**Self-driving serving robot for restaurants**

**Who and why**
- Restaurants and cafés short of staff. The robot carries food to tables and brings used dishes back.
- Sold through catering equipment dealers, who install and service it with ordinary hand tools.
- 120 a year.

**What it carries**
- Two serving levels and a lift-out bin for used dishes.
- 10 kg in all, which may stand on any one level.
- A 350 mm platter fits each serving level. 180 mm free above every level.
- Dishes can be reached from three sides.
- With 10 kg spread over a level, its edge sinks by 4 mm at most.

**Size and mass**
- Height 1,200 mm at most; mass 35 kg.
- Drives along aisles 650 mm wide.

**Driving**
- 1 m/s, fully laden; ramps of 1:12; door sills of 5 mm.
- Stops within 50 mm of its mark at the table.

**Safety**
- A stop button halts it within 0.5 m on the level.
- It holds on the ramp when power fails, yet staff can then push it away.
- Fully laden on top, it stands on a 10° tilt.
- Empty, it withstands a 50 N push at the upper serving level without tipping over.
- Spilled drinks stay off the electrics.

**Power**
- 25.6 V battery; 5 hours at a mean 150 W; recharged within 2.5 hours.
- Fits our dock: two contacts, 68 mm between centres, 160 mm above the floor. They sit on a nose 50 mm long that spans heights of 135 to 185 mm.
- Also charges from a 230 V lead with an IEC C13 connector.

**Cost**
- Works cost under €4,500, with little money tied up in tooling.

**Our shop**
- A small assembly hall. Within reach are casting, moulding and forming firms, machinists, sheet metal and welding shops, printing services, electronics assemblers and parts distributors.

---

**1. What a full tray and a ramp ask of the wheels**

I plan on 38 kg plus 10 kg. On a 1:12 ramp, 48 kg pulls back with 39 N. Speeding up at 1 m/s² adds 48 N and rolling about 9 N, so the wheels must push with 96 N. On 165 mm tyres that is 4.0 N·m per wheel, at 116 rpm for 1 m/s.

**2. A round body that turns about its own centre**

The platter sets the diameter. A 525 mm drum leaves a tray floor about 413 mm long; a 450 mm drum would leave 338 mm, too short for 350 mm.

The drive wheels stand on the drum's centre line, 380 mm apart, with two castors ahead and two behind. Two wheels at the rear and two castors would be cheaper. But with the axle 150 mm back, the front edge would sweep a circle of 825 mm.

**3. Tyres that keep their load**

Six wheels fixed to one plate would leave a tyre hanging over every dip. Sprung wheels cure that, but a spring gives nearly the same tyre load empty or full, and a tall body sways on it.

Instead, each drive wheel shares a milled aluminium rocker with the castor behind it. The pivot lies 50 mm behind the axle and about 81 mm ahead of the castor, so the tyre gets three fifths of the pivot's load, and more when there is more to carry. Laden, two thirds of 424 N stands on the pivots: 424 × 0.67 × 0.6, plus 47 N of motors, is about 215 N on the tyres. At a grip of 0.6 they pass 130 N, against the 96 N needed.

The rocker moves from -3.9° to 6.7°; the ends of the ramp ask for 3.8° each way. Its 12 mm stainless pin is held at one end. 141 N at 57 mm gives 8 N·m, or 48 MPa, and about 145 MPa in a threefold bump.

**4. Motors inside the wheels**

Only 68 mm lies between the battery's side wall and the wheel motor's face, and the rocker and its stand fill two thirds of it. A geared motor in line with the wheel has no room. A bought 6.5 inch hub motor gives 5 N·m rated, 12 N·m peak and 180 rpm, without gears. It runs on two 6003 bearings.

Each hub holds a spring-applied 3 N·m brake. Together they hold 73 N at the floor, against 39 N on the ramp. A twist-lock knob lifts both by cable so that staff can push the robot; its switch keeps the drives off meanwhile.

**5. One spine, so that three sides stay open**

Four corner posts would be stiffer but would stand between diner and dish. I use two 20 × 40 mm aluminium profiles at the front, braced by gussets and tied by two cross members.

Each tray hangs on two arms of 10 mm steel, 12 mm deep. 10 kg above the drum's centre puts 10 N·m on each arm's root: 41 MPa. At the worst place, on the rim behind and outside one arm, that arm bears 1.47 times the load at 354 mm: 51 N·m, or 213 MPa, against a yield of 355 MPa. The arms alone let the rear rim sink 1.3 mm. Aluminium arms of that size would sink 3.9 mm and use up the whole allowance.

**6. A frame that carries and skins that only cover**

A 4 mm steel bottom plate carries the running gear. Bent aluminium walls tie it to a 3 mm deck for the electrics.

Injection moulds for half-metre skins would cost tens of thousands of euros each, too much to spread over 120 robots. So the cost aim decides: the trays, bin and spine skins are vacuum formed in ABS, which asks for draft, round corners and routed edges. The drum is a 5 mm ABS strip, cut flat with its windows, rolled hot and welded. Wide screw holes let the white skins float 1.3 mm each way.

**7. Soup above, current below**

A closed top deck, with a bulb seal to the drum and a turned-up front edge, covers the electrics whether the bin is in or out. The bin has its own lip seal. The mains inlet sits in a drained box of flame-retardant ABS.

**8. Weight kept forward**

The 7 kg battery lies 44 mm ahead of the axle. There it holds the front castors down under a laden upper tray. It gives 768 Wh, and takes its 30 Ah at 15 A.

**9. Seeing, stopping and docking**

- One lidar sits close behind each of two 70° slots, front and rear, so each sees about half a circle.
- One depth camera looks ahead and one looks at the floor in front. Two cliff sensors watch the floor behind.
- The rear stop button sits at 212 mm, so its 40 mm head clears the dock's nose by 7 mm. A standing person can't reach it quickly, so a second one sits on the front of the spine at 670 mm, where a hanging hand finds it. Either opens the stop loop.
- The stop loop cuts the motor relay, the driver's enable and the current that lifts the brakes.
- Brass contacts stand 0.5 mm proud of their frame. Ideal diodes keep them dead off the dock.
- Most leads pass the deck in bushings; those to the spine climb the uprights in clips. The motor leads leave at the axles, so they must flex with about 9 mm of wheel travel.

**How the pieces are made**

- Milled: rockers, pivot stands, brass contacts.
- Turned: pivot pins, posts.
- Laser cut, and bent where needed: plates, decks, walls, gussets, brackets, arms, castor shoes.
- Sawn and drilled: uprights.
- Vacuum formed and routed: trays, bin, spine and canopy skins, wheel bulges.
- Printed: blocks, seats and frames bonded to the skins, since they are small and few.
- Etched and assembled outside: both circuit boards.
- Bought: motors, castors, battery, charger, computer, driver, sensors, screen, switches, seals.

**Order of assembly and service**

1. Build each rocker with its stand and motor on the bench; set both on the bottom plate by two spring pins each.
2. Fit shoes, castors, walls and lidar hoods.
3. Close the middle deck and fit the electrics.
4. Lift the battery in from below on its hatch.
5. Add the uprights; lower the fitted drum over them.
6. Lay the harness, screw down the top deck, set in the bin.
7. Fit cross members, screen, canopy bracket and tray arms.
8. Close the white skins and plug in their stop button from behind, then close the black; slide on the trays.
9. Put in the lidars from below.

Fuses lie under the top deck. Battery and lidars come out downward, so the robot must be raised or laid down for them.

**Check against the brief**

- 10 kg on any level: arms met at rest, 213 MPa at the worst place; a bump of more than 1.6 times would bend them for good, so what reaches them from a sill must be worked out. Trays, bin and the uprights' joints to be tested.
- Platter and free height: met; 413 mm, and 199 mm at the tightest level.
- Three open sides: met; the spine stands only in front.
- Edge sinking: to be tested. I estimate about 3 mm with the load spread, but 4.6 mm with it all in the rear half.
- Height: met, 1,180 mm.
- Mass: missed, about 38 kg. Battery and motors are 12 kg of it. Lightening the base would cost tilt margin, so I ask the buyer: will 38 kg do, plus what larger castors, a larger battery and touch-sensitive edges add?
- Aisle: met driving straight, at 547 mm wide. The screen housing reaches 346 mm from the centre and the rear stop button 298 mm, 644 mm together, so in practice it needs a wider place to turn round.
- Speed: met by calculation, 116 of 180 rpm. Ramp: thrust met, and at a wet grip of 0.3 there is 65 N for the 48 N needed at steady speed; its foot is to be tested, since it takes 3.8° of the rockers' 3.9° of droop. The rest is under 0.2 mm at the buffers, less than rubber's tolerance, so they must first be made lower.
- Sills: missed at a crawl, which the 40 mm castors limit to about 4 mm; 5 mm needs a rolling start, to be tested. The castors must be larger than 50 mm, since 4 × 50 / 40 gives just 5 mm, and the bottom plate, now 57 mm up, must rise to clear them, by 20 mm at most to keep within the height; their room to swivel and the tilt have to be worked out again.
- Table mark: to be tested.
- Stopping: not shown yet. On a dry floor 73 N on 48 kg gives 1.5 m/s² and 0.33 m, which leaves 0.17 s for the delay of relay and brakes, still to be measured; wet floors are to be tested. Down the ramp it takes 0.7 m.
- Holding and pushing by hand: met by calculation, 73 N against 39 N; the release frees both wheels.
- 10° tilt: to be tested; I estimate 10.8°, a thin margin.
- 50 N push: to be tested. Sideways, 373 N × 148 / 901 gives 61 N. Rearward it rocks onto its buffers at about 40 N and tips near 70 N.
- Running time: met with a new battery, 5.1 hours at 150 W; ageing will use up that margin, so a larger one must be chosen and its room and charging time worked out. Charging: 2 hours at full current; the tail is to be tested.
- Dock and mains lead: met; contacts 68 mm apart at 160 mm, and a C14 inlet.
- Spills: to be tested. The motors themselves are only lightly sealed; better seals must be agreed with their maker.
- Cost: not costed. Formed skins, bent sheet and bought hub motors serve it, but quotes, forming tools included, must be added up before release.
- Hand tools: met for the screws, which take hexagon keys of 2 to 5 mm; how a dealer raises 38 kg to reach the battery has to be worked out.

Other trade-offs: there is no bumper. Touch-sensitive edges that open the stop loop must go on the drum and the screen housing; since the robot rolls on for 0.33 m, its speed near people has to be worked out too. With 10 kg far back on the upper tray, a brisk start rocks the robot onto its buffers. The controller must start it more gently, at a rate to be worked out for the ramp too; if the ramp alone rocks it, the rockers' pivots must move back and the tyres' grip be worked out again. On a twisted floor a front castor may lift, though both tyres stay down; how far the body then rocks is still to be worked out.

None of these changes is in the model that follows yet; they and the buyer's answer on the mass hold up its release.

design.py (build123d, millimetres) builds the pieces and their assembly, and ends with product, the parts list, where each made piece names the folder of its shop programs. Its other words: bodies: what moves as one, the first standing still; joins: how the copies of a body hold; joints: a tree, each at 0 in the pose drawn; stops: copies that meet at the end of a range; rolls: how it runs on the floor; cables: drawn only; order: each copy with the way it comes from, and how far; show: about six seconds of the product at work; along: threaded on before the wire is fixed; in_place: wound, tied or threaded where it sits; carries: the load of its use; yearly: how many are made in a year; spec: the ratings, loads, sizes and flows of such a product; drives: what moves each axis; tools: tool points with their payload. Part 1 of 4:

FILE: design.py
"""Restaurant serving robot: two hub motors on rockers, four castors, two trays and a bin.

+x is forward, the side of the spine. Azimuths run from the rear toward the right side (-y).
"""

import functools
import math

from build123d import *


def sin(degrees):
    return math.sin(math.radians(degrees))


def cos(degrees):
    return math.cos(math.radians(degrees))


def tan(degrees):
    return math.tan(math.radians(degrees))


# ================================================================ sizes
# Drum and bin
DRUM_R, WHITE_WALL, RIM_ROUND = 262.5, 5, 3  # the rim is only as wide as the sheet is thick
SKIRT_Z, RIM_Z, SHOULDER_Z = 40, 358, 404  # lower edge; rim at the rear; rim beside the spine
RIM_RISE, RIM_BLEND = (79, 137), 400  # azimuths between which the rim climbs; radius at the foot of the climb
SLOT_Z, SLOT_H, SLOT_ARC = 96, 35, 70  # lidar slots
BULGE_R, BULGE_PROUD, BULGE_WALL, BULGE_SLOPE, BULGE_ROUND, ARCH_R = 82, 11, 3, 50, 12, 66
BULGE_BLEND, BULGE_SUNK = 10, 1  # the blend at its foot ends just short of a feather edge
BIN_Z, BIN_WALL, BIN_DRAFT, BIN_ROUND, BIN_CORNER = 334, 3, 1.5, 12, 20
BIN_GAP, BIN_SEAL = 1.5, (0.8, 8, 0.6, 3)  # the seal: thickness and width of its foot, its lip, and its depth under the rim
BIN_GRIP, GRIP_Z, BIN_FRONT_DRAFT = (14, 90, 5), 348, 6  # the front wall leans clear of the top deck's lip
STRIP, FOOT_GAP, FOOT_SEAL, TRAY_SEAL = (3, 2), 1.5, 310, 210  # sealing strip; the gap between bin and black spine; two lengths
GLUE, SEAM, SKIN_GAP = 0.1, 0.3, 0.5  # the skins are parted at the shoulder, at the bend and behind the upper tray, so that each leaves its tool
# Fittings on the drum
STOP_Z, STOP_HOLE, BUTTON_Z, BUTTON_HOLE = 212, 22.3, 296, 16.2  # IEC 60947-5-1 hole for the stop button
RELEASE_AZIMUTH, RELEASE_CASE, BOWDEN = -120, (26, 20, 55), (4, 30, 17)  # the knob that frees the brakes; its cables: size, bend, and height over the axle
CONTACT_Z, CONTACT_AZIMUTH, CONTACT_W, CONTACT_H, CONTACT_T, CONTACT_PROUD = 160, 7.4, 53, 25, 13, 3.5
CONTACT_SCREW, CONTACT_FLOOR, CONTACT_HOLE = 14, 4, (7.5, 9.5)
CONTACT_FRAME, CONTACT_WINDOW = (30, 40), (28, 34)  # degrees wide, high
PANEL_AZIMUTH, METER_Z, INLET_Z = 48, 139, 97
METER_FACE, METER_CUT, INLET_FACE, INLET_CUT = (50, 30), (46, 26), (50, 29, 32, 3), (28, 20)
INLET_SCREW, INLET_BOSS, INLET_INSERT, SMALL_INSERT = 20, (6.4, 7.5), 13, (4, 4)  # the boss and its hole in the drum
INLET_BOX, INLET_ROOF, INLET_WALL, INLET_DRAIN = (52, 38, 66), 23, 3, 5  # the roof: over the inlet's middle
INLET_TABS, RECEPTACLE = {"live": (7, -2), "neutral": (-7, -2), "earth": (0, 2)}, (4.6, 9, 21.5, 16.5)  # its size, and how deep it begins
GLANDS = {"Mains": (16, 19, 22, 23, 7), "Earth": (12, 15, 17, 19, 3)}  # thread, across flats of body and locknut, height, lead
GLAND_X, GLAND_Z, GLAND_THREAD, GLAND_NUT = {"Mains": 11, "Earth": -13.5}, -50, 8, 5
FAN_AZIMUTH, FAN_Z, FAN_SEAT, VENT, VENT_PITCH, VENTS = 140, 245, (64, 13), (6, 46), 10, 5  # like slots on the left let the air out
FLOOR_CAMERA_AT, FLOOR_TILT, FLOOR_WINDOW, CAMERA_SEAT = (230, 262), 30, (244, 100, 40), (102, 30, 3, 12)  # the window: z and size; the seat: room, wall, fall of its floor
# Spine and canopy
SPINE_HALF, FLARE_R, FLARE_Z, FLARE_X = 119, 160, 521, 198  # white skin
TOP_Z, BEND_R, CANOPY_X, CANOPY_ROUND = 1180, 76, 55, 3  # top; radius of the bend; centre of the round end; its edge
FACE_X, FACE_HALF, LINER_WALL, LINER_DRAFT, LINER_EDGE = 189, 112, 3, 8, 5  # black skin
LINER_FLARE_Z, LINER_FLARE_R, LINER_FLARE_LEAN = 492, 100, 25
LINER_DEPTH = 54  # before it is trimmed
SOFFIT_Z, SOFFIT_R = 1144, 56  # the canopy's underside and its inner bend
WEDGE_TOP, WEDGE_NOSE, WEDGE_FOOT_Z = (271, 1093), (337, 836), 782  # screen housing: x and z of its corners
WEDGE_HALF, WEDGE_DRAFT, WEDGE_ROUND, WEDGE_BACK = 101, 6, 8, 225
SCREEN_SIZE, SCREEN_WINDOW, SCREEN_CORNER, GASKET_T, GASKET_GAP, VESA = (230, 148, 12), (217, 136), 8, 5, 3.5, 75
CAMERA_SIZE, CAMERA_WINDOW, SENSOR_SCREW = (90, 25, 18), (84, 22), 22.5
SPEAKER_HOLE, SPEAKER_SCREW, GRILLE_D, GRILLE_PITCH, MICROPHONE_PITCH = 38, 16.5, 3, 7, 5
SPINE_STOP_Z = 670  # the second stop button: its contacts fit between the cross members
# Trays; their z = 0 is the top of the rim
TRAY_Z, TRAY_T, TRAY_WALL = (626, 901), 20.5, 2  # the room inside is 0.5 higher than the arms
TRAY_RIM, TRAY_BACK_RIM, TRAY_SUNK, TRAY_SKIRT, TRAY_DRAFT = 20, 11, 4, 15, 3
TRAY_EDGE, TRAY_EAR, TRAY_CORNER, TRAY_SLOPE = 4, 10, 20, 50
PAN_INSET, PAN_TOP = 3.8, -5  # the underside stands inside the top's skirt
PAN_RIB_W, PAN_RIB_X, PAN_RIB_GAP, PAN_RIB_R = 32, (-136, -68, 0, 68, 136), 4, 245  # cross ribs, from beside the arms out to that radius
REAR_RIB_X, REAR_RIB_Y, BEAD_IN = (-235, -95), (-56, 0, 56), 7  # ribs between the arms' tips; how far in the rim's adhesive reaches
TRAY_ARM_H, TRAY_ARM_T, TRAY_ARM_TIP, TRAY_ARM_LEG = 12, 10, -155, (32, 20, 154)
TRAY_ARM_SCREWS, TRAY_SCREW_X, TRAY_NOTCH, PAN_NOTCH = (-22, -142), (-140, -60), (73, 101), (89, 101)
ARM_SLOT = (13, 15)  # in the black skin
# Running gear
WHEEL_D, TYRE_W, TRACK = 165, 45, 380
MOTOR_FLANGE, MOTOR_PCD, MOTOR_PILOT, MOTOR_SHAFT, MOTOR_TYRE = 48, 36, 16, 17, 7.5  # four M6; tyre's edge from the flange
MOTOR_BEARINGS, STATOR_D, STATOR_Z, RIM_D, BRAKE_D, BRAKE_Z = (13, 40), 108, (23, 41), 125, 67, 45
PIVOT_X, PIVOT_Z, ROCKER_RANGE = -50, 45, (-3.9, 6.7)  # each rocker carries a wheel and a rear castor, and gives the wheel three fifths of its load
ROCKER_W, ROCKER_BOSS, ROCKER_EYE, ROCKER_SLOT, ROCKER_ROUND, LEAD_IN = 30, 26, 13, 9, 7.5, 0.5
HEEL_X, ROCKER_STEP, ROCKER_END, ROCKER_BACK, TOE_X = (-133, -109), 6, 10, (-20, 96), 50  # the heel stands on the shoe; thickness at both ends; where the back meets the boss
SHOE_FRONT, SHOE_SCREW_X, SHOE_GAP = -104, (-127, -115), 2.5  # the gap in the bottom plate
PIN_D, PIN_HEAD, PIN_GROOVE, PIN_CHAMFER, BUSH_OD, BUSH_FLANGE, BUSH_L = 12, (16, 2), (9, 1.15), 0.8, 14, (20, 1), 12
STAND_T, STAND_EYE, STAND_FOOT, STAND_TOP, STAND_PLAY, STAND_ROUND = 14, 14, (-122, 20, 100), (-66, -52), 0.5, 5.5  # the foot: its end, its height there, and where it meets the column
STAND_SCREW_X, STAND_PIN_X, STAND_PIN_DEEP, M5_HOLE = (-106, -86), (-116, -76), 15, (14, 17)  # two spring pins set each wheel's direction
BUFFER, BUFFER_X, WELL_X, WELL_NECK, PLATE_WINDOW = 15, 40, 88, (-69, 28), (136, 155, 76)  # the neck passes stand and rocker
CASTOR_D, CASTOR_W, CASTOR_H, CASTOR_TRAIL, CASTOR_PLATE, CASTOR_HOLES = 40, 16, 57, 15, 42, 32
CASTOR_REAR = (-131, 179)
CASTOR_FRONT = (210, 100)
# Frame, all
SHEET = 2  # aluminium
PLATE_R, PLATE_T, DECK_R, DECK_T, DECK_Z, DECK_END = 255, 4, 233, 3, 194, -200
DECK_NOTCH = (191, 60)  # the inlet's box passes it
TOP_DECK_R, TOP_DECK_LIP, DECK_SEAL = 252, (335, 20), (4, 1, 6)  # the seal: its grip, its wall and its bulb
WALL_Y, WALL_X, WALL_SCREW_X, FLANGE, FLANGE_SCREW = 90, (-165, 185), (-145, 32, 62, 145), 22, 13  # the walls run on past the bay, up to the front castors
GUSSET_X, GUSSET_TOP_SCREW, GUSSET_SCREWS = (45, 165, 195), 176, (20, 65, 110)
POST_AF, POST_STUD, POST_RELIEF, M4_HOLE = 10, 9, (3.8, 2), (11, 13)  # the hole: depth of thread and of drill
UPRIGHT, UPRIGHT_TOP, GROOVE_LIP, GROOVE_DEEP = (40, 20), 1124, 1.8, 6.5  # 20 series profile, 6 mm grooves
STOP_PIN, STOP_PIN_DEEP, USB_HOLE = (4, 20), 13.5, (24, 14)  # spring pins in the uprights; a USB plug passes the hole
CROSS_Z, CROSS_H, CROSS_SCREW, SENSOR_ROW, SPEAKER_ROW, SPINE_BLOCK_Y = (485, 744), 80, 28, 28, -12, 40
HAT_HALF, HAT_LENGTH, HAT_SCREW = 58, 100, 35  # screen bracket
BRACKET_X, BRACKET_FOOT, BRACKET_SCREW_Z, CANOPY_BLOCK_X, STANDOFF_X = (0, 180), 1009, (1024, 1109), (35, 145), (70, 110)
HOOD_X, HOOD_HALF, HOOD_H, HOOD_FOOT, HOOD_SCREW = 190, 165, 59, 80, 60
BLOCK, BLOCK_AZIMUTHS, BLOCK_R = (32, 22, 30), (66, 124, -66, -124), 245  # bonded into the drum
SPINE_BLOCK, CANOPY_BLOCK, PEG = (18, 20, 21), (24, 24, 10), (6, 2)  # bonded into the white skins, each with a peg in a blind hole of that size
SKIN_HOLE, SKIN_WASHER, STRAP = 6.6, (12, 1), (5, 20, 40)  # the skins' screws float 1.3 each way; behind the seams: thickness, height, arc
# Electrics: x and y of the middle, then the size
BATTERY, BATTERY_PAD = ((44, 0), (240, 176, 129)), ((-20, 130), (20, 80, 12))  # set forward: it keeps the front castors down under a laden upper tray
BAY, BAY_HAND = (252, 180), (75, 130)  # the battery goes in from below, and a hand reaches its plug behind it
XT60_X, XT60_FLANGE, XT60_BODY, XT60_SCREWS = -105, (36, 16, 4), (18, 11, 16), 27  # the battery's socket in the left wall
HATCH, HATCH_END, HATCH_SCREW_X, HATCH_EAR = (241, 192), (120, 40), (120, -8), 24
LIDAR_X, LIDAR_BASE, LIDAR_H, LIDAR_HOLES, LIDAR_LEAD = 222, (56, 56, 23), 41, 43, (42, 15)  # the lead: beside the middle, and over the plate
HOOD_SLOT, HOOD_GROMMET = (26, 14), (2, 1.5)  # the grommet: its wall, and the thickness of its flanges
LIDAR_PLATE, LIDAR_PLATE_SCREW, LIDAR_GAP = (60, 140), (-14, 62), 108  # each lidar goes in from below on its own plate, with its lead
CLIFF, CLIFF_SIZE, CLIFF_SCREWS, CLIFF_HOLE = (-212, 108), (12, 14, 10), 26, 8  # they look at the floor behind the rear castors
COMPUTER, DRIVER = ((120, 0), (116, 112, 50)), ((-4, 0), (96, 150, 31))
CHARGER, CONVERTER = ((8, -157), (192, 80, 35)), ((-108, 48), (76, 56, 28))
UNIT_HOLES = {COMPUTER: (VESA, 124, 2, 2), DRIVER: (70, 162, 2, 2), CHARGER: (204, 56, 2, 2), CONVERTER: (88, 0, 2, 1)}  # in their feet
FAN_SIZE, FAN_HOLES, FAN_GUARD = (60, 60, 25), 50, 1.6
POWER_BOARD, CONTROLLER = ((0, 165), (160, 90, 1.6)), ((-110, -45), (90, 70, 1.6))
POWER_HOLES = [(x, y) for x in (-74, 6, 74) for y in (-39, 39)]
CONTROLLER_HOLES = [(x, y) for x in (-40, 40) for y in (-30, 30)]
POWER_PLUGS = {"battery": (-17, 34), "drive": (57, 25), "charger": (-46, 25), "dock": (-66, 25), "converter": (44, -37),
               "link": (-11.75, -37), "stop": (-32.5, -37), "button": (-44.5, -37), "meter": (-54.5, -37), "fan": (-64.5, -37),
               "release": (-70, -22), "right brake": (-47, -22), "left brake": (-36, -22), "enable": (-22, -22), "spine stop": (72, 0)}
CONTROLLER_PLUGS = {"link": (19.25, 28), "driver": (38, 5), "computer": (20, -28), "right cliff": (-26, -28), "left cliff": (-10, -28)}
STANDOFF_H, GROMMET_HOLE, GROMMET_BORE = 10, 22, 19  # an XT60 plug passes
GROMMETS = {"right motor": (-37, -103), "left motor": (-37, 103), "battery": (XT60_X, 135), "rear": (-183, 0), "front": (210, 0), "earth": (-180, -118)}
DECK_EARTH, PLATE_EARTH = [(-112, -120), (-180, -84)], (-151, -118)  # the inlet's earth has the first to itself; a strap joins the other two
LOCK_WASHER, TERMINAL_T, TERMINAL_L = 0.5, 1, 18
DOCK_TERMINAL, EARTH_TERMINAL = (9, 5.6), (8, 4.3)  # ring and barrel, for 4 and for 1.5 mm2
CLIP_BORE, CLIP_RISE, CLIP_Z = 14, 9.5, ((395, 565), (395, 615, 835))  # on the right and the left upright
ANTENNA_X, ANTENNA = -25, (20, 100, 1.5)
# Fasteners
CLEAR = {3: 3.4, 4: 4.5, 5: 5.5, 6: 6.6}
CLINCH = {3: (4.2, 6.3, 1.5), 4: (5.4, 7.9, 2), 5: (6.4, 8.7, 2)}  # shank, body, height
SINK, INSERT = 9, (5, 6)

# Sizes that follow
DRUM_IN, DRUM_MID = DRUM_R - WHITE_WALL, DRUM_R - WHITE_WALL / 2
BEND_Z, ANTENNA_Z, BRACKET_Z = TOP_Z - BEND_R, TOP_Z - WHITE_WALL - GLUE, TOP_Z - WHITE_WALL - CANOPY_BLOCK[2]
EDGE_X = math.sqrt(DRUM_IN**2 - SPINE_HALF**2)
WEDGE_LEAN = math.degrees(math.atan2(WEDGE_NOSE[0] - WEDGE_TOP[0], WEDGE_TOP[1] - WEDGE_NOSE[1]))
WEDGE = Plane(((WEDGE_TOP[0] + WEDGE_NOSE[0]) / 2, 0, (WEDGE_TOP[1] + WEDGE_NOSE[1]) / 2),
              x_dir=(-sin(WEDGE_LEAN), 0, cos(WEDGE_LEAN)), z_dir=(-cos(WEDGE_LEAN), 0, -sin(WEDGE_LEAN)))  # its face: x up the slope, z inward
SCREEN = WEDGE.offset(WHITE_WALL + GASKET_GAP)
HAT = SCREEN.offset(SCREEN_SIZE[2])
FLOOR_CAMERA = Plane((FLOOR_CAMERA_AT[0], 0, FLOOR_CAMERA_AT[1]), x_dir=(0, 1, 0), z_dir=(cos(FLOOR_TILT), 0, -sin(FLOOR_TILT)))  # its back: y up, z the way it looks
FOOT_Z, PEG_X = SHOULDER_Z + FOOT_GAP, math.sqrt(DRUM_IN**2 - SPINE_BLOCK_Y**2) + PEG[1]
TRAY_BACK, TRAY_ARM_TOP = FACE_X - SKIN_GAP, -TRAY_SUNK - TRAY_WALL
TRAY_ARM_MID, TRAY_ARM_Y = TRAY_ARM_TOP - TRAY_ARM_H / 2, WALL_Y + TRAY_ARM_T / 2
SPLIT_Z = TRAY_Z[1] + TRAY_ARM_MID  # the black skins meet behind the upper tray
AXLE_Z, PLATE_TOP, DECK_TOP, TOP_DECK_Z = WHEEL_D / 2, CASTOR_H + PLATE_T, DECK_Z + DECK_T, BIN_Z - DECK_T
MOTOR_Y = TRACK / 2 - TYRE_W / 2 - MOTOR_TYRE
ROCKER_Y, ROCKER_IN = MOTOR_Y - ROCKER_W / 2, MOTOR_Y - ROCKER_W
STAND_OUT = ROCKER_IN - BUSH_FLANGE[1] - STAND_PLAY
STAND_Y, STAND_IN = STAND_OUT - STAND_T / 2, STAND_OUT - STAND_T
UPRIGHT_BACK = FACE_X + LINER_WALL
UPRIGHT_FRONT, UPRIGHT_Y = UPRIGHT_BACK + UPRIGHT[0], WALL_Y - UPRIGHT[1] / 2
GROOVE_X, CLIP_X = UPRIGHT_FRONT - UPRIGHT[1] / 2, UPRIGHT_BACK + UPRIGHT[1] / 2
FLANGE_Y, BOARD_Z, CONTACT_R = WALL_Y + FLANGE_SCREW, DECK_Z + STANDOFF_H, DRUM_R + CONTACT_PROUD - CONTACT_T
SIDES = (-1, 1)  # right, left
LOW, HIGH = (Align.CENTER, Align.CENTER, Align.MIN), (Align.CENTER, Align.CENTER, Align.MAX)
UP, DOWN, AHEAD, BACK = (0, 0, 1), (0, 0, -1), (1, 0, 0), (-1, 0, 0)


def on_drum(azimuth, z, radius=DRUM_R):
    """The plane that touches the drum there: z outward, y up."""
    return Plane((-radius * cos(azimuth), -radius * sin(azimuth), z), x_dir=(sin(azimuth), -cos(azimuth), 0), z_dir=(-cos(azimuth), -sin(azimuth), 0))


def sideways(x, y, z, side):
    """A plane whose z points to that side and whose x points ahead."""
    return Plane((x, side * y, z), x_dir=AHEAD, z_dir=(0, side, 0))


def grid(middle, x_pitch, y_pitch, x_count=2, y_count=2):
    return [(middle[0] + (i - (x_count - 1) / 2) * x_pitch, middle[1] + (j - (y_count - 1) / 2) * y_pitch) for i in range(x_count) for j in range(y_count)]


def both(points):
    """Each point on the right and on the left."""
    return [(x, side * y) for side in SIDES for x, y in points]


# Hole patterns that two pieces share
CASTORS = both([CASTOR_REAR, CASTOR_FRONT])
CASTOR_SEATS = [Pos(x, y, CASTOR_H) * Rot(0, 0, math.degrees(math.atan2(y, x))) for x, y in CASTORS]  # square to the plate's edge, so that they stand far out
CASTOR_XY = [tuple((seat * Pos(p)).position)[:2] for seat in CASTOR_SEATS for p in grid((0, 0), CASTOR_HOLES, CASTOR_HOLES)]
STAND_XY, STAND_PIN_XY, STAND_TOP_XY = (both([(x, STAND_Y) for x in xs]) for xs in (STAND_SCREW_X, STAND_PIN_X, [sum(STAND_TOP) / 2]))
SHOE_XY, BUFFER_XY = (both([(x, ROCKER_Y) for x in xs]) for xs in (SHOE_SCREW_X, [BUFFER_X]))
SHOE_CASTOR_XY = [(x, y) for x, y in CASTOR_XY if x < 0 < y]
XT60_XY = grid((XT60_X, 0), XT60_SCREWS, 0, 2, 1)
WALL_XY = both([(x, FLANGE_Y) for x in WALL_SCREW_X])
POST_XY, GUSSET_XY = ([p for p in WALL_XY if p[0] in xs] for xs in (WALL_SCREW_X[:2], WALL_SCREW_X[2:]))
TOP_DECK_XY = POST_XY + both([(GUSSET_TOP_SCREW, FLANGE_Y)])
HOOD_XY = grid((0, 0), 2 * (HOOD_X + SHEET - FLANGE_SCREW), 2 * HOOD_SCREW)
HATCH_XY = both([(x, FLANGE_Y) for x in HATCH_SCREW_X])
CLIFF_XY = both(grid(CLIFF, 0, CLIFF_SCREWS, 1, 2))
LIDAR_XY = [p for end in SIDES for p in grid((end * LIDAR_X, 0), LIDAR_HOLES, LIDAR_HOLES)]
LIDAR_PLATE_XY = grid((0, 0), 2 * (LIDAR_X + LIDAR_PLATE_SCREW[0]), 2 * LIDAR_PLATE_SCREW[1])
TAPPED_XY = [p for p in CASTOR_XY if p[0] > 0] + BUFFER_XY + HOOD_XY + CLIFF_XY + HATCH_XY + LIDAR_PLATE_XY + [PLATE_EARTH]  # M4, in the bottom plate
BLOCK_XY = [tuple(on_drum(azimuth, 0, BLOCK_R).origin)[:2] for azimuth in BLOCK_AZIMUTHS]
UNIT_XY = [p for unit, holes in UNIT_HOLES.items() for p in grid(unit[0], *holes)]
FAN_XY, SENSOR_XY = grid((0, 0), FAN_HOLES, FAN_HOLES), grid((0, 0), 2 * SENSOR_SCREW, 0, 2, 1)
BOARD_XY = [(at[0] + x, at[1] + y) for (at, _), holes in ((POWER_BOARD, POWER_HOLES), (CONTROLLER, CONTROLLER_HOLES)) for x, y in holes]
SPEAKER_XY = grid((0, SPEAKER_ROW), 2 * SPEAKER_SCREW, 2 * SPEAKER_SCREW)
MOTOR_XY = grid((0, 0), MOTOR_PCD * cos(45), MOTOR_PCD * cos(45))
SIDE_PIN_Z = [z - STOP_PIN[0] / 2 for z in (*[tray - TRAY_ARM_LEG[2] for tray in TRAY_Z], BRACKET_FOOT)]  # tray arms and canopy bracket stand on these pins
FRONT_PIN_Z = [z - CROSS_H / 2 - STOP_PIN[0] / 2 for z in CROSS_Z]  # and the cross members on these


# ================================================================ drum and bin
def sector(azimuth, arc, z, height, inner, outer):
    """A piece of a ring round the drum's axis."""
    with BuildPart() as ring:
        with BuildSketch(Plane.XZ.rotated((0, 0, 180 + azimuth - arc / 2))):
            with Locations((inner, z)):
                Rectangle(outer - inner, height, align=(Align.MIN, Align.CENTER))
        revolve(axis=Axis.Z, revolution_arc=arc)
    return ring.part


def radial(azimuth, curves):
    """A cutter whose sides run square through the drum's wall; curves are chains of (degrees from azimuth, z)."""
    ends = []
    for radius in (200, 270):
        place = on_drum(azimuth, 0, radius)
        ends.append(Wire([Edge.make_spline([place.from_local_coords((radius * tan(a), z)) for a, z in curve], parameters=list(range(len(curve)))) for curve in curves]))
    return Solid.make_loft(ends, ruled=True)


def unrolled(degrees):
    return math.radians(degrees) * DRUM_MID


def rim_line():
    """The rim's blend and climb on the unrolled drum: x runs round from the rear, y is up."""
    start, end = (unrolled(a) for a in RIM_RISE)
    with BuildLine() as line:
        FilletPolyline((start - 60, RIM_Z), (start, RIM_Z), (end, SHOULDER_Z), radius=RIM_BLEND)
    return line.edges().sort_by(Axis.X)[1:]


@functools.cache
def above_rim():
    """All that lies over the rim of drum and bin."""
    middle, top = sum(RIM_RISE) / 2, SHOULDER_Z + 20
    blend, climb = (sorted((p.X / unrolled(1) - middle, p.Y) for p in edge.positions([k / 8 for k in range(9)])) for edge in rim_line())
    corners = [climb[-1], (climb[-1][0], top), (blend[0][0], top), blend[0]]
    right = radial(middle, [blend, climb, *zip(corners, corners[1:])])
    return [right, right.mirror(Plane.XZ), sector(0, 2 * (middle + blend[0][0]), RIM_Z + 30, 60, 200, 290)]


DRUM_WINDOWS = [  # azimuth, z, width on the unrolled drum, height
    (0, SLOT_Z, unrolled(SLOT_ARC), SLOT_H),
    (180, SLOT_Z, unrolled(SLOT_ARC), SLOT_H),
    (0, CONTACT_Z, unrolled(CONTACT_WINDOW[0]) + 1, CONTACT_WINDOW[1] + 1),
    (PANEL_AZIMUTH, METER_Z, *METER_CUT),
    (PANEL_AZIMUTH, INLET_Z, *INLET_CUT),
    (180, *FLOOR_WINDOW),
    *[(side * FAN_AZIMUTH + x / unrolled(1), FAN_Z, *VENT) for side in SIDES for x, _ in grid((0, 0), VENT_PITCH, 0, VENTS, 1)],
]
DRUM_HOLES = [  # azimuth, z, diameter
    (0, STOP_Z, STOP_HOLE),
    (0, BUTTON_Z, BUTTON_HOLE),
    (RELEASE_AZIMUTH, BUTTON_Z, BUTTON_HOLE),
    *[(PANEL_AZIMUTH + side * INLET_SCREW / unrolled(1), INLET_Z, INLET_BOSS[1]) for side in SIDES],
]


def make_drum():
    """One strip, rolled hot; its ends are welded and polished in front."""
    with BuildPart() as drum:
        with BuildSketch(Plane.XY.offset(SKIRT_Z)):
            Circle(DRUM_R)
            Circle(DRUM_IN, mode=Mode.SUBTRACT)
        extrude(amount=SHOULDER_Z - SKIRT_Z)
        for cutter in above_rim():
            add(cutter, mode=Mode.SUBTRACT)
        outside = drum.faces().sort_by(SortBy.AREA)[-1]
        fillet([e for e in outside.edges() if RIM_Z - 1 < e.center().Z < SHOULDER_Z - 1], RIM_ROUND)
        for azimuth, z, width, height in DRUM_WINDOWS:
            add(sector(azimuth, width / unrolled(1), z, height, DRUM_IN - 5, DRUM_R + 5), mode=Mode.SUBTRACT)
        arch = [(ARCH_R * cos(a) / unrolled(1), AXLE_Z + ARCH_R * sin(a)) for a in range(-45, 226, 15)]
        for side in SIDES:  # arches behind the wheel bulges
            add(radial(90 * side, [arch, (arch[-1], arch[0])]), mode=Mode.SUBTRACT)
        for azimuth, z, hole in DRUM_HOLES:
            with Locations(on_drum(azimuth, z)):
                Hole(hole / 2, 2 * WHITE_WALL)
    return drum.part


def bulge_body(inset):
    """The right wheel bulge as a solid, or with inset the room in it."""
    foot = math.sqrt(DRUM_R**2 - BULGE_R**2 / 2)
    with BuildPart() as body:
        with Locations(on_drum(90, AXLE_Z, foot - 30).location * Rot(0, 0, -90)):
            radius = BULGE_R - inset / sin(BULGE_SLOPE)
            Cone(radius + 30 / tan(BULGE_SLOPE), radius - 40 / tan(BULGE_SLOPE), 70, align=LOW)
        Cylinder(DRUM_R + BULGE_PROUD - inset, 2 * RIM_Z, mode=Mode.INTERSECT)
        fillet(body.edges().filter_by(GeomType.BSPLINE), BULGE_ROUND - inset)
        saddle = DRUM_R - BULGE_SUNK - inset
        Cylinder(saddle, 2 * RIM_Z, rotation=(0, 0, 90))
        fillet([e for e in body.edges().filter_by(GeomType.BSPLINE) if abs(math.hypot(*tuple(e @ 0.5)[:2]) - saddle) < 0.01], BULGE_BLEND + inset)
    return body.part


def make_wheel_bulge():
    with BuildPart() as bulge:
        add(bulge_body(0))
        add(bulge_body(BULGE_WALL), mode=Mode.SUBTRACT)
        Cylinder(DRUM_R + GLUE, 2 * RIM_Z, mode=Mode.SUBTRACT)
        split(bisect_by=Plane.XY.offset(SKIRT_Z))
    return bulge.part


def bin_body(inset, past=0):
    """The bin as a solid, or with inset the room in it."""
    with BuildPart() as body:
        floor, height = Plane.XY.offset(BIN_Z + inset), SHOULDER_Z - BIN_Z - inset
        with BuildSketch(floor):
            Circle(DRUM_IN - BIN_GAP - inset - height * tan(BIN_DRAFT))
            with Locations((UPRIGHT_BACK - GLUE - inset - height * tan(BIN_FRONT_DRAFT), 0)):
                Rectangle(DRUM_R, 2 * DRUM_R, align=(Align.MIN, Align.CENTER), mode=Mode.SUBTRACT)
        extrude(amount=height + past)
        draft(body.faces().filter_by(GeomType.CYLINDER), floor, -BIN_DRAFT)
        draft(body.faces().sort_by(Axis.X)[-1], floor, -BIN_FRONT_DRAFT)
        fillet(body.faces().sort_by(Axis.X)[-1].edges().sort_by(Axis.Z)[1:-1], BIN_CORNER - inset)
        fillet(body.edges().group_by(Axis.Z)[0], BIN_ROUND - inset)
    return body.part


def make_bin():
    with BuildPart() as tub:
        add(bin_body(0))
        add(bin_body(BIN_WALL, 5), mode=Mode.SUBTRACT)
        for cutter in above_rim():
            add(cutter, mode=Mode.SUBTRACT)
    return tub.part


def make_bin_grip():
    """A ledge inside the rear wall: a finger hooks under it and tilts the bin out."""
    wall = DRUM_IN - BIN_GAP - BIN_WALL - (SHOULDER_Z - GRIP_Z) * tan(BIN_DRAFT)
    with BuildPart() as grip:
        with BuildSketch():
            Circle(wall)
            with Locations((-wall, 0)):
                RectangleRounded(2 * BIN_GRIP[0], BIN_GRIP[1], 8, mode=Mode.INTERSECT)
        extrude(amount=BIN_GRIP[2])
    return grip.part


CONTACTS = [on_drum(side * CONTACT_AZIMUTH, CONTACT_Z, CONTACT_R) for side in SIDES]


def make_contact_block():
    """Frames and insulates the two charging contacts."""
    with BuildPart() as block:
        add(sector(0, CONTACT_FRAME[0], CONTACT_Z, CONTACT_FRAME[1], DRUM_R + GLUE, DRUM_R + CONTACT_PROUD - 0.5))
        fillet(block.faces().filter_by(GeomType.CYLINDER).sort_by(SortBy.AREA)[-1].edges(), 2)
        add(sector(0, CONTACT_WINDOW[0], CONTACT_Z, CONTACT_WINDOW[1], CONTACT_R - 10, DRUM_R + 1))
        with BuildSketch():  # a flat behind each contact
            corner = (CONTACT_R - CONTACT_FLOOR) / cos(CONTACT_AZIMUTH)
            Polygon((0, 0), *[(-corner * cos(k * CONTACT_AZIMUTH), -corner * sin(k * CONTACT_AZIMUTH)) for k in (-2, 0, 2)], align=None)
        extrude(amount=RIM_Z, mode=Mode.SUBTRACT)
        with Locations(*CONTACTS):
            Box(CONTACT_W + 1, CONTACT_H + 1, 2 * CONTACT_T, align=LOW, mode=Mode.SUBTRACT)
            with GridLocations(2 * CONTACT_SCREW, 0, 2, 1):
                Hole(CLEAR[4] / 2, 2 * CONTACT_FLOOR)
            with Locations((0, CONTACT_H / 2 - 4, 0)):  # the terminal lies straight on the brass
                Box(11, CONTACT_H + 4, CONTACT_T, align=HIGH, mode=Mode.SUBTRACT)
    return block.part


def make_charging_contact():
    with BuildPart() as contact:
        Box(CONTACT_W, CONTACT_H, CONTACT_T, align=LOW)
        with Locations((0, 0, -CONTACT_R)):
            Cylinder(CONTACT_R + CONTACT_T, CONTACT_H, rotation=(90, 0, 0), mode=Mode.INTERSECT)
        with GridLocations(CONTACT_SCREW, 0, 3, 1):  # M4, the middle one for the terminal
            Cylinder(2, CONTACT_HOLE[0], align=LOW, mode=Mode.SUBTRACT)
            Cylinder(3.3 / 2, CONTACT_HOLE[1], align=LOW, mode=Mode.SUBTRACT)
    return contact.part


INLET_XY = grid((0, 0), 2 * INLET_SCREW, 0, 2, 1)


def inside_drum(place):
    """The room in the drum, less a film of cement, as a piece at that plane sees it."""
    with BuildPart() as room:
        Cylinder(DRUM_IN - GLUE, 2 * RIM_Z)
    return place.to_local_coords(room.part)


GLAND_SEATS = {name: Plane((x, INLET_ROOF, GLAND_Z), x_dir=UP, z_dir=(0, 1, 0)) for name, x in GLAND_X.items()}


def make_inlet_frame():
    """A drained box behind the drum that keeps spray and slops off the mains tabs; the leads leave through glands, whose nuts its side walls hold.
    Its two bosses pass through the wall and give the inlet's flange a flat seat."""
    (width, height, depth), ceiling = INLET_BOX, INLET_ROOF - INLET_WALL
    with BuildPart() as frame:
        with BuildSketch(Plane.XY.offset(-depth)):
            with Locations((0, INLET_ROOF - height / 2)):
                RectangleRounded(width, height, 4)
        extrude(amount=depth)
        add(inside_drum(on_drum(PANEL_AZIMUTH, INLET_Z)), mode=Mode.INTERSECT)
        with BuildSketch():
            with Locations((0, ceiling)):
                Rectangle(INLET_CUT[0] + 1, height - 2 * INLET_WALL, align=(Align.CENTER, Align.MAX))
                Rectangle(width - 2 * INLET_WALL, ceiling - 2 * INLET_WALL, align=(Align.CENTER, Align.MAX))
        extrude(amount=INLET_WALL - depth, mode=Mode.SUBTRACT)
        with Locations([(x, y, -INLET_INSERT) for x, y in INLET_XY]):
            Cylinder(INLET_BOSS[0] / 2, INLET_INSERT, align=LOW)
            Cylinder(CLEAR[3] / 2, INLET_INSERT, align=LOW, mode=Mode.SUBTRACT)
            Cylinder(SMALL_INSERT[0] / 2, SMALL_INSERT[1], align=LOW, mode=Mode.SUBTRACT)
            Cone(3, SMALL_INSERT[0] / 2, 1, align=HIGH, mode=Mode.SUBTRACT)
        with Locations([(x, y, -INLET_INSERT - 1) for x, y in INLET_XY]):  # the inserts are set from behind
            Cylinder(3, depth, align=HIGH, mode=Mode.SUBTRACT)
        for name, seat in GLAND_SEATS.items():
            with Locations(seat):
                Hole(GLANDS[name][0] / 2 + 0.25, INLET_WALL)
        with Locations(Plane((0, INLET_ROOF - height, 2 * INLET_DRAIN - depth), z_dir=(0, -1, 0))):
            Hole(INLET_DRAIN / 2, INLET_WALL)
    return frame.part


FAN = on_drum(FAN_AZIMUTH, FAN_Z, DRUM_IN - FAN_SEAT[1])


def make_fan_seat():
    """Bonded behind the drum's slots: the fan draws only room air."""
    side, depth = FAN_SEAT
    with BuildPart() as seat:
        with BuildSketch():
            RectangleRounded(side, side, 5)
            Circle(FAN_SIZE[0] / 2 - 1.5, mode=Mode.SUBTRACT)
        extrude(amount=depth)
        add(inside_drum(FAN), mode=Mode.INTERSECT)
        with Locations(FAN_XY):
            Cylinder(INSERT[0] / 2, INSERT[1] + 4, align=LOW, mode=Mode.SUBTRACT)
    return seat.part


def make_camera_seat():
    """A cup behind the drum's front window: it tilts the floor camera, shuts the base off, and drains outward."""
    (width, height, wall, fall), reach = CAMERA_SEAT, 70
    with BuildPart() as seat:
        for grow, mode in ((wall, Mode.ADD), (0, Mode.SUBTRACT)):
            with BuildSketch(Plane.YZ):
                Polygon((-height / 2 - grow, -grow), (height / 2 + grow, -grow), (height / 2 + grow, reach), (-height / 2 - grow - (reach + grow) * tan(fall), reach), align=None)
            extrude(amount=width / 2 + grow, both=True, mode=mode)
        add(inside_drum(FLOOR_CAMERA), mode=Mode.INTERSECT)
        chamfer(seat.faces().filter_by(GeomType.CYLINDER).edges(), 0.6)
        with BuildSketch():
            SlotOverall(*USB_HOLE)
            with Locations(SENSOR_XY):
                Circle(CLEAR[3] / 2)
        extrude(amount=-wall, mode=Mode.SUBTRACT)
    return seat.part


def seal_section(azimuth, rim):
    """Across the bin's seal where the rim is that high: a foot on the drum, and a lip that leans on the bin."""
    foot, width, lip, under = BIN_SEAL
    top, tip = rim - under, BIN_GAP + (SHOULDER_Z - rim + under + width) * tan(BIN_DRAFT) + 0.2
    with BuildSketch(Plane.XZ.rotated((0, 0, 180 + azimuth))) as section:
        corners = [(0, 0), (foot + 0.2, 0), (tip, -width), (tip - lip, -width), (foot, -width / 2), (foot, -width), (0, -width)]
        Polygon(*[(DRUM_IN - inward, top + z) for inward, z in corners], align=None)
    return section.sketch


def make_bin_seal():
    """A light silicone lip that follows the rim, drawn 0.2 into the bin: it keeps spills off the electrics."""
    blend, climb = rim_line()
    rim = sorted((p.X / unrolled(1), p.Y) for p in Wire([blend, climb]).positions([k / 12 for k in range(13)]))
    with BuildPart() as seal:
        revolve(seal_section(-rim[0][0], RIM_Z), Axis.Z, 2 * rim[0][0])
        for side in SIDES:
            loft([seal_section(side * azimuth, z) for azimuth, z in rim])
    return seal.part


def deck_seal_section():
    """The deck's edge is at x = 0, and its underside at y = 0."""
    grip, wall, bulb = DECK_SEAL
    with BuildSketch() as section:
        with Locations((-grip, DECK_T / 2)):
            Rectangle(grip + wall, DECK_T + 2 * wall, align=(Align.MIN, Align.CENTER))
        with Locations(((wall + bulb) / 2, DECK_T / 2)):
            Circle(bulb / 2)
            Circle(bulb / 2 - wall, mode=Mode.SUBTRACT)
    return section.sketch


def make_deck_seal():
    """Edge trim on the top deck and up both ends of its lip; the drum squeezes its bulb by a sixth."""
    (width, height), back = TOP_DECK_LIP, UPRIGHT_BACK - SKIN_GAP
    arc = math.degrees(math.acos(-(back - DECK_T / 2) / (TOP_DECK_R + DECK_SEAL[2] / 2)))
    with BuildPart() as seal:
        revolve(Plane.XZ.rotated((0, 0, 180 - arc)) * Pos(TOP_DECK_R, 0) * deck_seal_section(), Axis.Z, 2 * arc)
        for side in SIDES:
            end = Plane((back - DECK_T / 2, side * width / 2, -DECK_SEAL[1] - 1), x_dir=(0, side, 0), z_dir=UP)
            extrude(end * Pos(0, -DECK_T / 2) * deck_seal_section(), height + DECK_SEAL[1] + 1, dir=UP)
        add(make_top_deck(), mode=Mode.SUBTRACT)
    return seal.part


def make_sealing_strip(length):
    """Hollow silicone, half round, squeezed by a quarter; z out of its sticky face."""
    width, height = STRIP
    with BuildPart() as strip:
        with BuildSketch(Plane.XZ):
            SlotOverall(2 * height, width, rotation=90)
            Rectangle(width, height, align=(Align.CENTER, Align.MIN), mode=Mode.INTERSECT)
        extrude(amount=length / 2, both=True)
    return strip.part


def make_seam_strap():
    """Bonded behind a seam of the white skins, which lies at z = 0, so that their faces stand flush; its upper half follows the canopy's bend."""
    thickness, height, arc = STRAP
    with BuildPart() as strap:
        with BuildSketch(Plane.XZ.rotated((0, 0, -arc / 2))):
            with Locations((DRUM_R - BEND_R, 0)):
                Circle(BEND_R - WHITE_WALL - GLUE)
                Rectangle(2 * (BEND_R - WHITE_WALL - GLUE), height, align=(Align.CENTER, Align.MAX))
            with Locations((DRUM_IN - thickness, 0)):
                Rectangle(thickness, height, align=(Align.MIN, Align.CENTER), mode=Mode.INTERSECT)
        revolve(axis=Axis.Z, revolution_arc=arc)
    return strap.part


def peg():
    """It hangs from z = 0, the floor of its hole, and stops 0.5 short of it."""
    with BuildPart() as pin:
        with Locations((0, 0, -0.5)):
            Cylinder(PEG[0] / 2 - 0.15, 2 * PEG[1], align=HIGH)
        chamfer(pin.edges().sort_by(Axis.Z)[-1], 0.4)
    return pin.part


def make_skin_block():
    """Bonded into the drum between engraved marks, with a threaded insert."""
    with BuildPart() as block:
        with BuildSketch() as plan:
            with Locations((0, DRUM_IN - BLOCK_R - BLOCK[1])):
                Rectangle(BLOCK[0], 2 * BLOCK[1], align=(Align.CENTER, Align.MIN))
            fillet(plan.vertices(), 4)
            with Locations((0, -BLOCK_R)):
                Circle(DRUM_IN - GLUE, mode=Mode.INTERSECT)
        extrude(amount=BLOCK[2])
        Cylinder(INSERT[0] / 2, INSERT[1] + 2, align=LOW, mode=Mode.SUBTRACT)
    return block.part


def make_spine_block():
    """Bonded into the white spine, with a threaded insert."""
    with BuildPart() as block:
        with BuildSketch():
            RectangleRounded(*SPINE_BLOCK[:2], 3)
        extrude(amount=SPINE_BLOCK[2])
        with Locations((-SPINE_BLOCK_Y, 0, -UPRIGHT_FRONT - SHEET)):
            Cylinder(DRUM_IN - GLUE, 2 * SPINE_BLOCK[1], rotation=(90, 0, 0), mode=Mode.INTERSECT)
        add(Pos(0, 0, PEG_X - UPRIGHT_FRONT - SHEET) * peg())
        Cylinder(INSERT[0] / 2, INSERT[1] + 2, align=LOW, mode=Mode.SUBTRACT)
    return block.part


def make_canopy_block():
    """Bonded into the canopy, with a threaded insert."""
    with BuildPart() as block:
        with BuildSketch():
            RectangleRounded(*CANOPY_BLOCK[:2], 3)
        extrude(amount=CANOPY_BLOCK[2] - GLUE)
        add(Pos(0, 0, CANOPY_BLOCK[2] + PEG[1]) * peg())
        Cylinder(INSERT[0] / 2, INSERT[1] + 1.5, align=LOW, mode=Mode.SUBTRACT)
    return block.part


# ================================================================ white spine and canopy
@functools.cache
def hull(inset, bottom):
    """The round body that the canopy is cut from: the drum's cylinder, bent over into a flat top."""
    with BuildPart() as body:
        with Locations((0, 0, bottom)):
            Cylinder(DRUM_R - inset, TOP_Z - inset - bottom, rotation=(0, 0, 180), align=LOW)
        fillet(body.edges().sort_by(Axis.Z)[-1], BEND_R - inset)
    return body.part


def wedge_body(inset):
    with BuildPart() as wedge:
        with BuildSketch(Plane.XZ):
            Polygon((WEDGE_BACK, WEDGE_TOP[1] + (WEDGE_TOP[0] - WEDGE_BACK) * tan(WEDGE_DRAFT)), (WEDGE_BACK, WEDGE_FOOT_Z), WEDGE_NOSE, WEDGE_TOP, align=None)
            if inset:
                offset(amount=-inset, kind=Kind.INTERSECTION)
        extrude(amount=SPINE_HALF, both=True)
        with BuildSketch(Plane((WEDGE_BACK, 0, 0), x_dir=(0, -1, 0), z_dir=UP)):
            Trapezoid(2 * (WEDGE_HALF - inset / cos(WEDGE_DRAFT)), 150, 90 - WEDGE_DRAFT, align=(Align.CENTER, Align.MIN))
        extrude(amount=TOP_Z, mode=Mode.INTERSECT)
        fillet([e for e in wedge.edges() if e.center().X > WEDGE_BACK + 10], WEDGE_ROUND - inset)
    return wedge.part


def spine_body(inset, past=0):
    """The white spine before it is trimmed, as a solid, or with inset the room in it."""
    with BuildPart() as body:
        with Locations((0, 0, SHOULDER_Z + SEAM - past)):
            Cylinder(DRUM_R - inset, BEND_Z - 2 * GLUE - SHOULDER_Z - SEAM + 2 * past, rotation=(0, 0, 180), align=LOW)
        add(wedge_body(inset))
    return body.part


def spine_outline():
    """The white spine seen from the front: straight sides that flare out toward the foot."""
    foot = (SPINE_HALF + FLARE_R * (1 - cos(55)), FLARE_Z - FLARE_R * sin(55))
    with BuildSketch() as outline:
        with BuildLine():
            Polyline((0, BEND_Z + 10), (SPINE_HALF, BEND_Z + 10), (SPINE_HALF, FLARE_Z))
            TangentArc((SPINE_HALF, FLARE_Z), foot, tangent=(0, -1))
            Line(foot, (0, foot[1]))
            mirror(about=Plane.YZ)
        make_face()
    return outline.sketch


def spine_windows():
    """For screen, camera and stop button, seen from the front."""
    with BuildSketch() as windows:
        with Locations((0, WEDGE.origin.Z)):
            RectangleRounded(SCREEN_WINDOW[1], SCREEN_WINDOW[0] * cos(WEDGE_LEAN), SCREEN_CORNER)
        with Locations((0, CROSS_Z[1] + SENSOR_ROW)):
            SlotOverall(*CAMERA_WINDOW)
        with Locations((0, SPINE_STOP_Z)):
            Circle(STOP_HOLE / 2)
    return windows.sketch


GRILLE = grid((0, CROSS_Z[0] + SPEAKER_ROW), GRILLE_PITCH, GRILLE_PITCH, 5, 5) + [p for y, _ in SENSOR_XY for p in grid((y, CROSS_Z[0] + SENSOR_ROW), MICROPHONE_PITCH, MICROPHONE_PITCH, 3, 3)]
SPINE_PEGS = [(side * SPINE_BLOCK_Y, z) for z in CROSS_Z for side in SIDES]


def make_outer_spine():
    with BuildPart() as skin:
        add(spine_body(0))
        add(spine_body(WHITE_WALL, 5), mode=Mode.SUBTRACT)
        with BuildSketch(Plane.YZ.offset(FLARE_X)):
            add(spine_outline())
            add(spine_windows(), mode=Mode.SUBTRACT)
            with Locations(GRILLE):  # for speaker and microphone
                Circle(GRILLE_D / 2, mode=Mode.SUBTRACT)
        extrude(amount=DRUM_R, mode=Mode.INTERSECT)
        with Locations([Plane((PEG_X, y, z), z_dir=AHEAD) for y, z in SPINE_PEGS]):
            Cylinder(PEG[0] / 2, 2 * PEG[1], align=HIGH, mode=Mode.SUBTRACT)
    return skin.part

def make_canopy_top():
    with BuildPart() as top:
        with BuildSketch(Plane.XY.offset(BEND_Z)):
            with Locations((CANOPY_X + DRUM_R / 2, 0)):
                SlotCenterToCenter(DRUM_R, 2 * SPINE_HALF)
        extrude(amount=BEND_R)
        fillet(top.edges().group_by(Axis.Z)[-1], CANOPY_ROUND)
        add(hull(0, BEND_Z - 5), mode=Mode.INTERSECT)
        add(hull(WHITE_WALL, BEND_Z - 10), mode=Mode.SUBTRACT)
        with Locations([(x, 0, TOP_Z - WHITE_WALL + PEG[1]) for x in CANOPY_BLOCK_X]):
            Cylinder(PEG[0] / 2, 2 * PEG[1], align=HIGH, mode=Mode.SUBTRACT)
    return top.part


# ================================================================ black spine and canopy
def liner_edge(angle, inset, depth):
    """A point of the black spine's left side, angle degrees into its flare and depth behind its face."""
    way = Vector(1, tan(LINER_DRAFT), tan(LINER_FLARE_LEAN))
    point = Vector(0, FACE_HALF + LINER_FLARE_R * (1 - cos(angle)), LINER_FLARE_Z - LINER_FLARE_R * sin(angle))
    point -= way.cross(Vector(0, sin(angle), -cos(angle))).normalized() * inset
    return point + way * (depth - point.X)


def inner_spine_body(inset, past=0):
    """The black spine before it is trimmed, as a solid, or with inset the room in it."""
    top, bottom, last = SPLIT_Z + 10 + past, SHOULDER_Z - 10 - past, 65
    with BuildPart() as body:
        for depth in (inset, LINER_DEPTH + inset):
            flare = [(p.Y, p.Z) for p in (liner_edge(angle, inset, depth) for angle in range(0, last + 1, 5))]
            with BuildSketch(Plane.YZ.offset(FACE_X + depth)):
                with BuildLine():
                    Polyline((0, top), (flare[0][0], top), flare[0])
                    Spline(*flare, tangents=((0, -1), (sin(last), -cos(last))))
                    Polyline(flare[-1], (flare[-1][0] + (flare[-1][1] - bottom) * tan(last), bottom), (0, bottom))
                    mirror(about=Plane.YZ)
                make_face()
        loft(ruled=True)
        fillet([e for e in body.faces().sort_by(Axis.X)[0].edges() if abs(e.center().Y) > FACE_HALF - 10], LINER_EDGE - inset)
    return body.part


def tray_root(z):
    """Slots for a tray's arms and holes for the skin's screws, all behind the tray."""
    with BuildSketch(Plane.YZ.offset(FACE_X - 1)) as root:
        with Locations((0, z + TRAY_ARM_MID)):
            with GridLocations(2 * TRAY_ARM_Y, 0, 2, 1):
                RectangleRounded(*ARM_SLOT, 4.1)
            with GridLocations(2 * UPRIGHT_Y, 0, 2, 1):
                Circle(CLEAR[5] / 2)
    return root.sketch


def make_inner_spine():
    with BuildPart() as skin:
        add(inner_spine_body(0))
        add(inner_spine_body(LINER_WALL, 2), mode=Mode.SUBTRACT)
        with BuildSketch(Plane.XY.offset(FOOT_Z)):
            Circle(DRUM_IN - SKIN_GAP)
            Rectangle(2 * EDGE_X, 2 * DRUM_R, mode=Mode.INTERSECT)
        extrude(amount=SPLIT_Z - SEAM - FOOT_Z, mode=Mode.INTERSECT)
        for z in TRAY_Z:
            extrude(tray_root(z), LINER_WALL + 2, dir=AHEAD, mode=Mode.SUBTRACT)
    return skin.part


def liner_section(inset, deep, half=False):
    """Across the black skin: x to the side, y from its face toward the white skin."""
    wide = [(FACE_HALF + depth * tan(LINER_DRAFT) - inset / cos(LINER_DRAFT), depth) for depth in (inset, deep + inset)]
    with BuildSketch() as section:
        Polygon(*wide, *[(0 if half else -x, y) for x, y in wide[::-1]], align=None)
        fillet([v for v in section.vertices().group_by(Axis.Y)[0] if abs(v.X) > 1], LINER_EDGE - inset)
    return section.sketch


def canopy_liner_body(inset, past=0, deep=LINER_DEPTH):
    """The black skin from the upper tray to the canopy's tip as a solid, or with inset the room in it."""
    bend_x, bend_z = FACE_X - SOFFIT_R, SOFFIT_Z - SOFFIT_R
    upright = Plane((FACE_X, 0, bend_z), x_dir=(0, 1, 0), z_dir=DOWN) * liner_section(inset, deep)
    level = Plane((CANOPY_X, 0, SOFFIT_Z), x_dir=(0, 1, 0), z_dir=AHEAD)
    with BuildPart() as body:
        extrude(upright, bend_z - SPLIT_Z + past, dir=DOWN)
        revolve(upright, Axis((bend_x, 0, bend_z), (0, -1, 0)), 90)
        extrude(level * liner_section(inset, deep), bend_x - CANOPY_X, dir=AHEAD)
        revolve(level * liner_section(inset, deep, half=True), Axis((CANOPY_X, 0, 0), UP), 180)
    return body.part


def make_canopy_liner():
    with BuildPart() as skin:
        add(canopy_liner_body(0))
        add(canopy_liner_body(LINER_WALL, 5), mode=Mode.SUBTRACT)
        add(hull(WHITE_WALL + SKIN_GAP, SPLIT_Z - 10), mode=Mode.INTERSECT)
        split(bisect_by=Plane.YZ.offset(EDGE_X), keep=Keep.BOTTOM)
        extrude(tray_root(TRAY_Z[1]), LINER_WALL + 2, dir=AHEAD, mode=Mode.SUBTRACT)
        with Locations([(x, 0, SOFFIT_Z) for x in STANDOFF_X]):
            Hole(CLEAR[4] / 2, 2 * LINER_WALL)
    return skin.part


# ================================================================ trays
def tray_outline(inset):
    """A tray from above: the drum's circle, with a notch round the spine."""
    half, back = FACE_HALF + 2 * SKIN_GAP + inset / cos(LINER_DRAFT) - inset * tan(LINER_DRAFT), TRAY_BACK - inset
    far = half + 100 * tan(LINER_DRAFT)
    with BuildSketch() as outline:
        Circle(DRUM_R - inset)
        Polygon((back, -half), (back + 100, -far), (back + 100, far), (back, half), align=None, mode=Mode.SUBTRACT)
        fillet(outline.vertices().group_by(Axis.X)[-1], TRAY_EAR - inset)
        fillet([v for v in outline.vertices() if abs(v.X - back) < 0.01], LINER_EDGE + inset)
    return outline.sketch


def tray_top_body(inset, past=0):
    """A tray's top as a solid, or with inset the room under it."""
    with BuildPart() as body:
        with BuildSketch(Plane.XY.offset(-TRAY_SKIRT - past)):
            add(tray_outline(inset))
        extrude(amount=TRAY_SKIRT + past - inset)
        draft(body.faces().sort_by(Axis.Z)[1:-1], Plane.XY.offset(-TRAY_SKIRT), TRAY_DRAFT)
        fillet(body.faces().sort_by(Axis.Z)[-1].edges(), TRAY_EDGE - inset)
        grow = inset * tan(TRAY_SLOPE / 2)
        with BuildSketch(Plane.XY.offset(-inset)) as well:
            Circle(DRUM_R - TRAY_RIM + grow)
            with Locations((TRAY_BACK - TRAY_BACK_RIM + grow, 0)):
                Rectangle(DRUM_R, 2 * DRUM_R, align=(Align.MIN, Align.CENTER), mode=Mode.SUBTRACT)
            fillet(well.vertices(), TRAY_CORNER + grow)
        extrude(amount=-TRAY_SUNK, taper=90 - TRAY_SLOPE, mode=Mode.SUBTRACT)
        fillet(body.faces().filter_by(Plane.XY).sort_by(Axis.Z)[-1].inner_wires()[0].edges(), TRAY_EDGE - inset)
        fillet(body.faces().filter_by(Plane.XY).sort_by(Axis.Z)[1].edges(), 1 + inset)
    return body.part


def tray_notches(span, bottom, top):
    """They let in the arms, and in the top the heads of the skin's screws."""
    with BuildPart() as notches:
        with Locations([(TRAY_BACK + 1, side * sum(span) / 2, bottom) for side in SIDES]):
            Box(24, span[1] - span[0], top - bottom, align=LOW)
    return notches.part


def make_tray_top():
    with BuildPart() as top:
        add(tray_top_body(0))
        add(tray_top_body(TRAY_WALL, 2), mode=Mode.SUBTRACT)
        add(tray_notches(TRAY_NOTCH, -TRAY_T, TRAY_ARM_TOP), mode=Mode.SUBTRACT)
    return top.part


def pan_ribs(grow):
    """From below: ribs across the tray, parted for the arms, and along it where it overhangs their tips."""
    inside, outside = WALL_Y - PAN_RIB_GAP, WALL_Y + TRAY_ARM_T + PAN_RIB_GAP
    with BuildSketch() as ribs:
        for x in PAN_RIB_X:
            end = round(math.sqrt(PAN_RIB_R**2 - (abs(x) + PAN_RIB_W / 4)**2))
            with Locations(both([(x, (outside + end) / 2)])):
                SlotOverall(end - outside + grow, PAN_RIB_W + grow, rotation=90)
        with Locations([(x, 0) for x in PAN_RIB_X[1:]]):
            SlotOverall(2 * inside + grow, PAN_RIB_W + grow, rotation=90)
        with Locations([(sum(REAR_RIB_X) / 2, y) for y in REAR_RIB_Y]):
            SlotOverall(REAR_RIB_X[1] - REAR_RIB_X[0] + grow, PAN_RIB_W + grow)
    return ribs.sketch


def pan_shell(inset, past=0):
    """A tray's underside without its ribs."""
    with BuildPart() as body:
        with BuildSketch(Plane.XY.offset(PAN_TOP + past)):
            add(tray_outline(PAN_INSET + inset))
        extrude(amount=-(TRAY_T + PAN_TOP + past - inset))
        draft(body.faces().sort_by(Axis.Z)[1:-1], Plane.XY.offset(PAN_TOP), -TRAY_DRAFT)
        fillet(body.faces().sort_by(Axis.Z)[0].edges(), TRAY_EDGE - inset)
    return body.part


def tray_pan_body(inset, past=0):
    """A tray's underside as a solid, or with inset the room in it. Its ribs rise to the top's floor and are cemented to it."""
    with BuildPart() as body:
        add(pan_shell(inset, past))
        ribs = Pos(0, 0, inset - TRAY_T) * pan_ribs(2 * inset * tan(TRAY_SLOPE / 2))
        extrude(ribs, TRAY_T - TRAY_WALL + TRAY_ARM_TOP, taper=90 - TRAY_SLOPE, mode=Mode.SUBTRACT)
        fillet([e for wire in body.faces().sort_by(Axis.Z)[0].inner_wires() for e in wire.edges()], TRAY_EDGE + 1 - inset)
        fillet([e for face in body.faces().filter_by(Plane.XY).group_by(Axis.Z)[1] for e in face.edges()], 2 + inset)
    return body.part


TRAY_XY = both([(x, TRAY_ARM_Y) for x in TRAY_SCREW_X])


def make_tray_underside():
    with BuildPart() as pan:
        add(tray_pan_body(0))
        add(tray_pan_body(TRAY_WALL, 2), mode=Mode.SUBTRACT)
        add(tray_notches(PAN_NOTCH, TRAY_WALL - TRAY_T, 0), mode=Mode.SUBTRACT)
        with Locations([(x, y, -TRAY_T) for x, y in TRAY_XY]):
            Hole(CLEAR[4] / 2, 2 * TRAY_WALL)
    return pan.part


def make_rim_bead():
    """Adhesive, poured into the slit while the tray lies face down: it joins and seals the two shells all round."""
    with BuildPart() as bead:
        with BuildSketch(Plane.XY.offset(-TRAY_SKIRT)):
            add(tray_outline(TRAY_WALL))
        extrude(amount=TRAY_SKIRT - TRAY_WALL)
        draft(bead.faces().sort_by(Axis.Z)[1:-1], Plane.XY.offset(-TRAY_SKIRT), TRAY_DRAFT)
        fillet(bead.faces().sort_by(Axis.Z)[-1].edges(), TRAY_EDGE - TRAY_WALL)
        add(pan_shell(-2 * GLUE, GLUE), mode=Mode.SUBTRACT)  # room for the formed wall's scatter
        with BuildSketch():
            add(tray_outline(BEAD_IN))
        extrude(amount=-TRAY_SKIRT, mode=Mode.SUBTRACT)
        add(tray_notches(TRAY_NOTCH, -TRAY_T, TRAY_ARM_TOP), mode=Mode.SUBTRACT)
    return bead.part


def make_tray_arm():
    """A flat L: its leg is bolted to an upright, its arm lies inside the tray."""
    under, (root, foot, drop) = TRAY_ARM_TOP - TRAY_ARM_H, TRAY_ARM_LEG
    with BuildPart() as arm:
        with BuildSketch() as side:
            Polygon((TRAY_ARM_TIP, under), (UPRIGHT_FRONT - root, under), (UPRIGHT_FRONT - foot, -drop), (UPRIGHT_FRONT, -drop), (UPRIGHT_FRONT, TRAY_ARM_TOP), (TRAY_ARM_TIP, TRAY_ARM_TOP), align=None)
            fillet(side.vertices().group_by(Axis.X)[0], 4)
            fillet([v for v in side.vertices() if v.X > FACE_X], 7)
        extrude(amount=TRAY_ARM_T)
        with Locations([(GROOVE_X, z, 0) for z in TRAY_ARM_SCREWS]):
            Hole(CLEAR[5] / 2)
        with Locations([Plane((x, under, TRAY_ARM_T / 2), z_dir=(0, 1, 0)) for x in TRAY_SCREW_X]):
            Hole(2)  # M4
    return arm.part


# ================================================================ frame
def flange(middle, out, toward, length, reach, t=SHEET):
    """A square bend of radius t and its leg. middle: where the bend starts, on its outer side; reach: the leg's size outside."""
    with BuildPart() as leg:
        with BuildSketch(Plane(middle, x_dir=out, z_dir=Vector(out).cross(Vector(toward)))):
            with Locations((0, 2 * t)):
                Circle(2 * t)
                Circle(t, mode=Mode.SUBTRACT)
            Rectangle(2 * t, 2 * t, align=Align.MIN, mode=Mode.INTERSECT)
            with Locations((t, 2 * t)):
                Rectangle(t, reach - 2 * t, align=Align.MIN)
        extrude(amount=length / 2, both=True)
    return leg.part
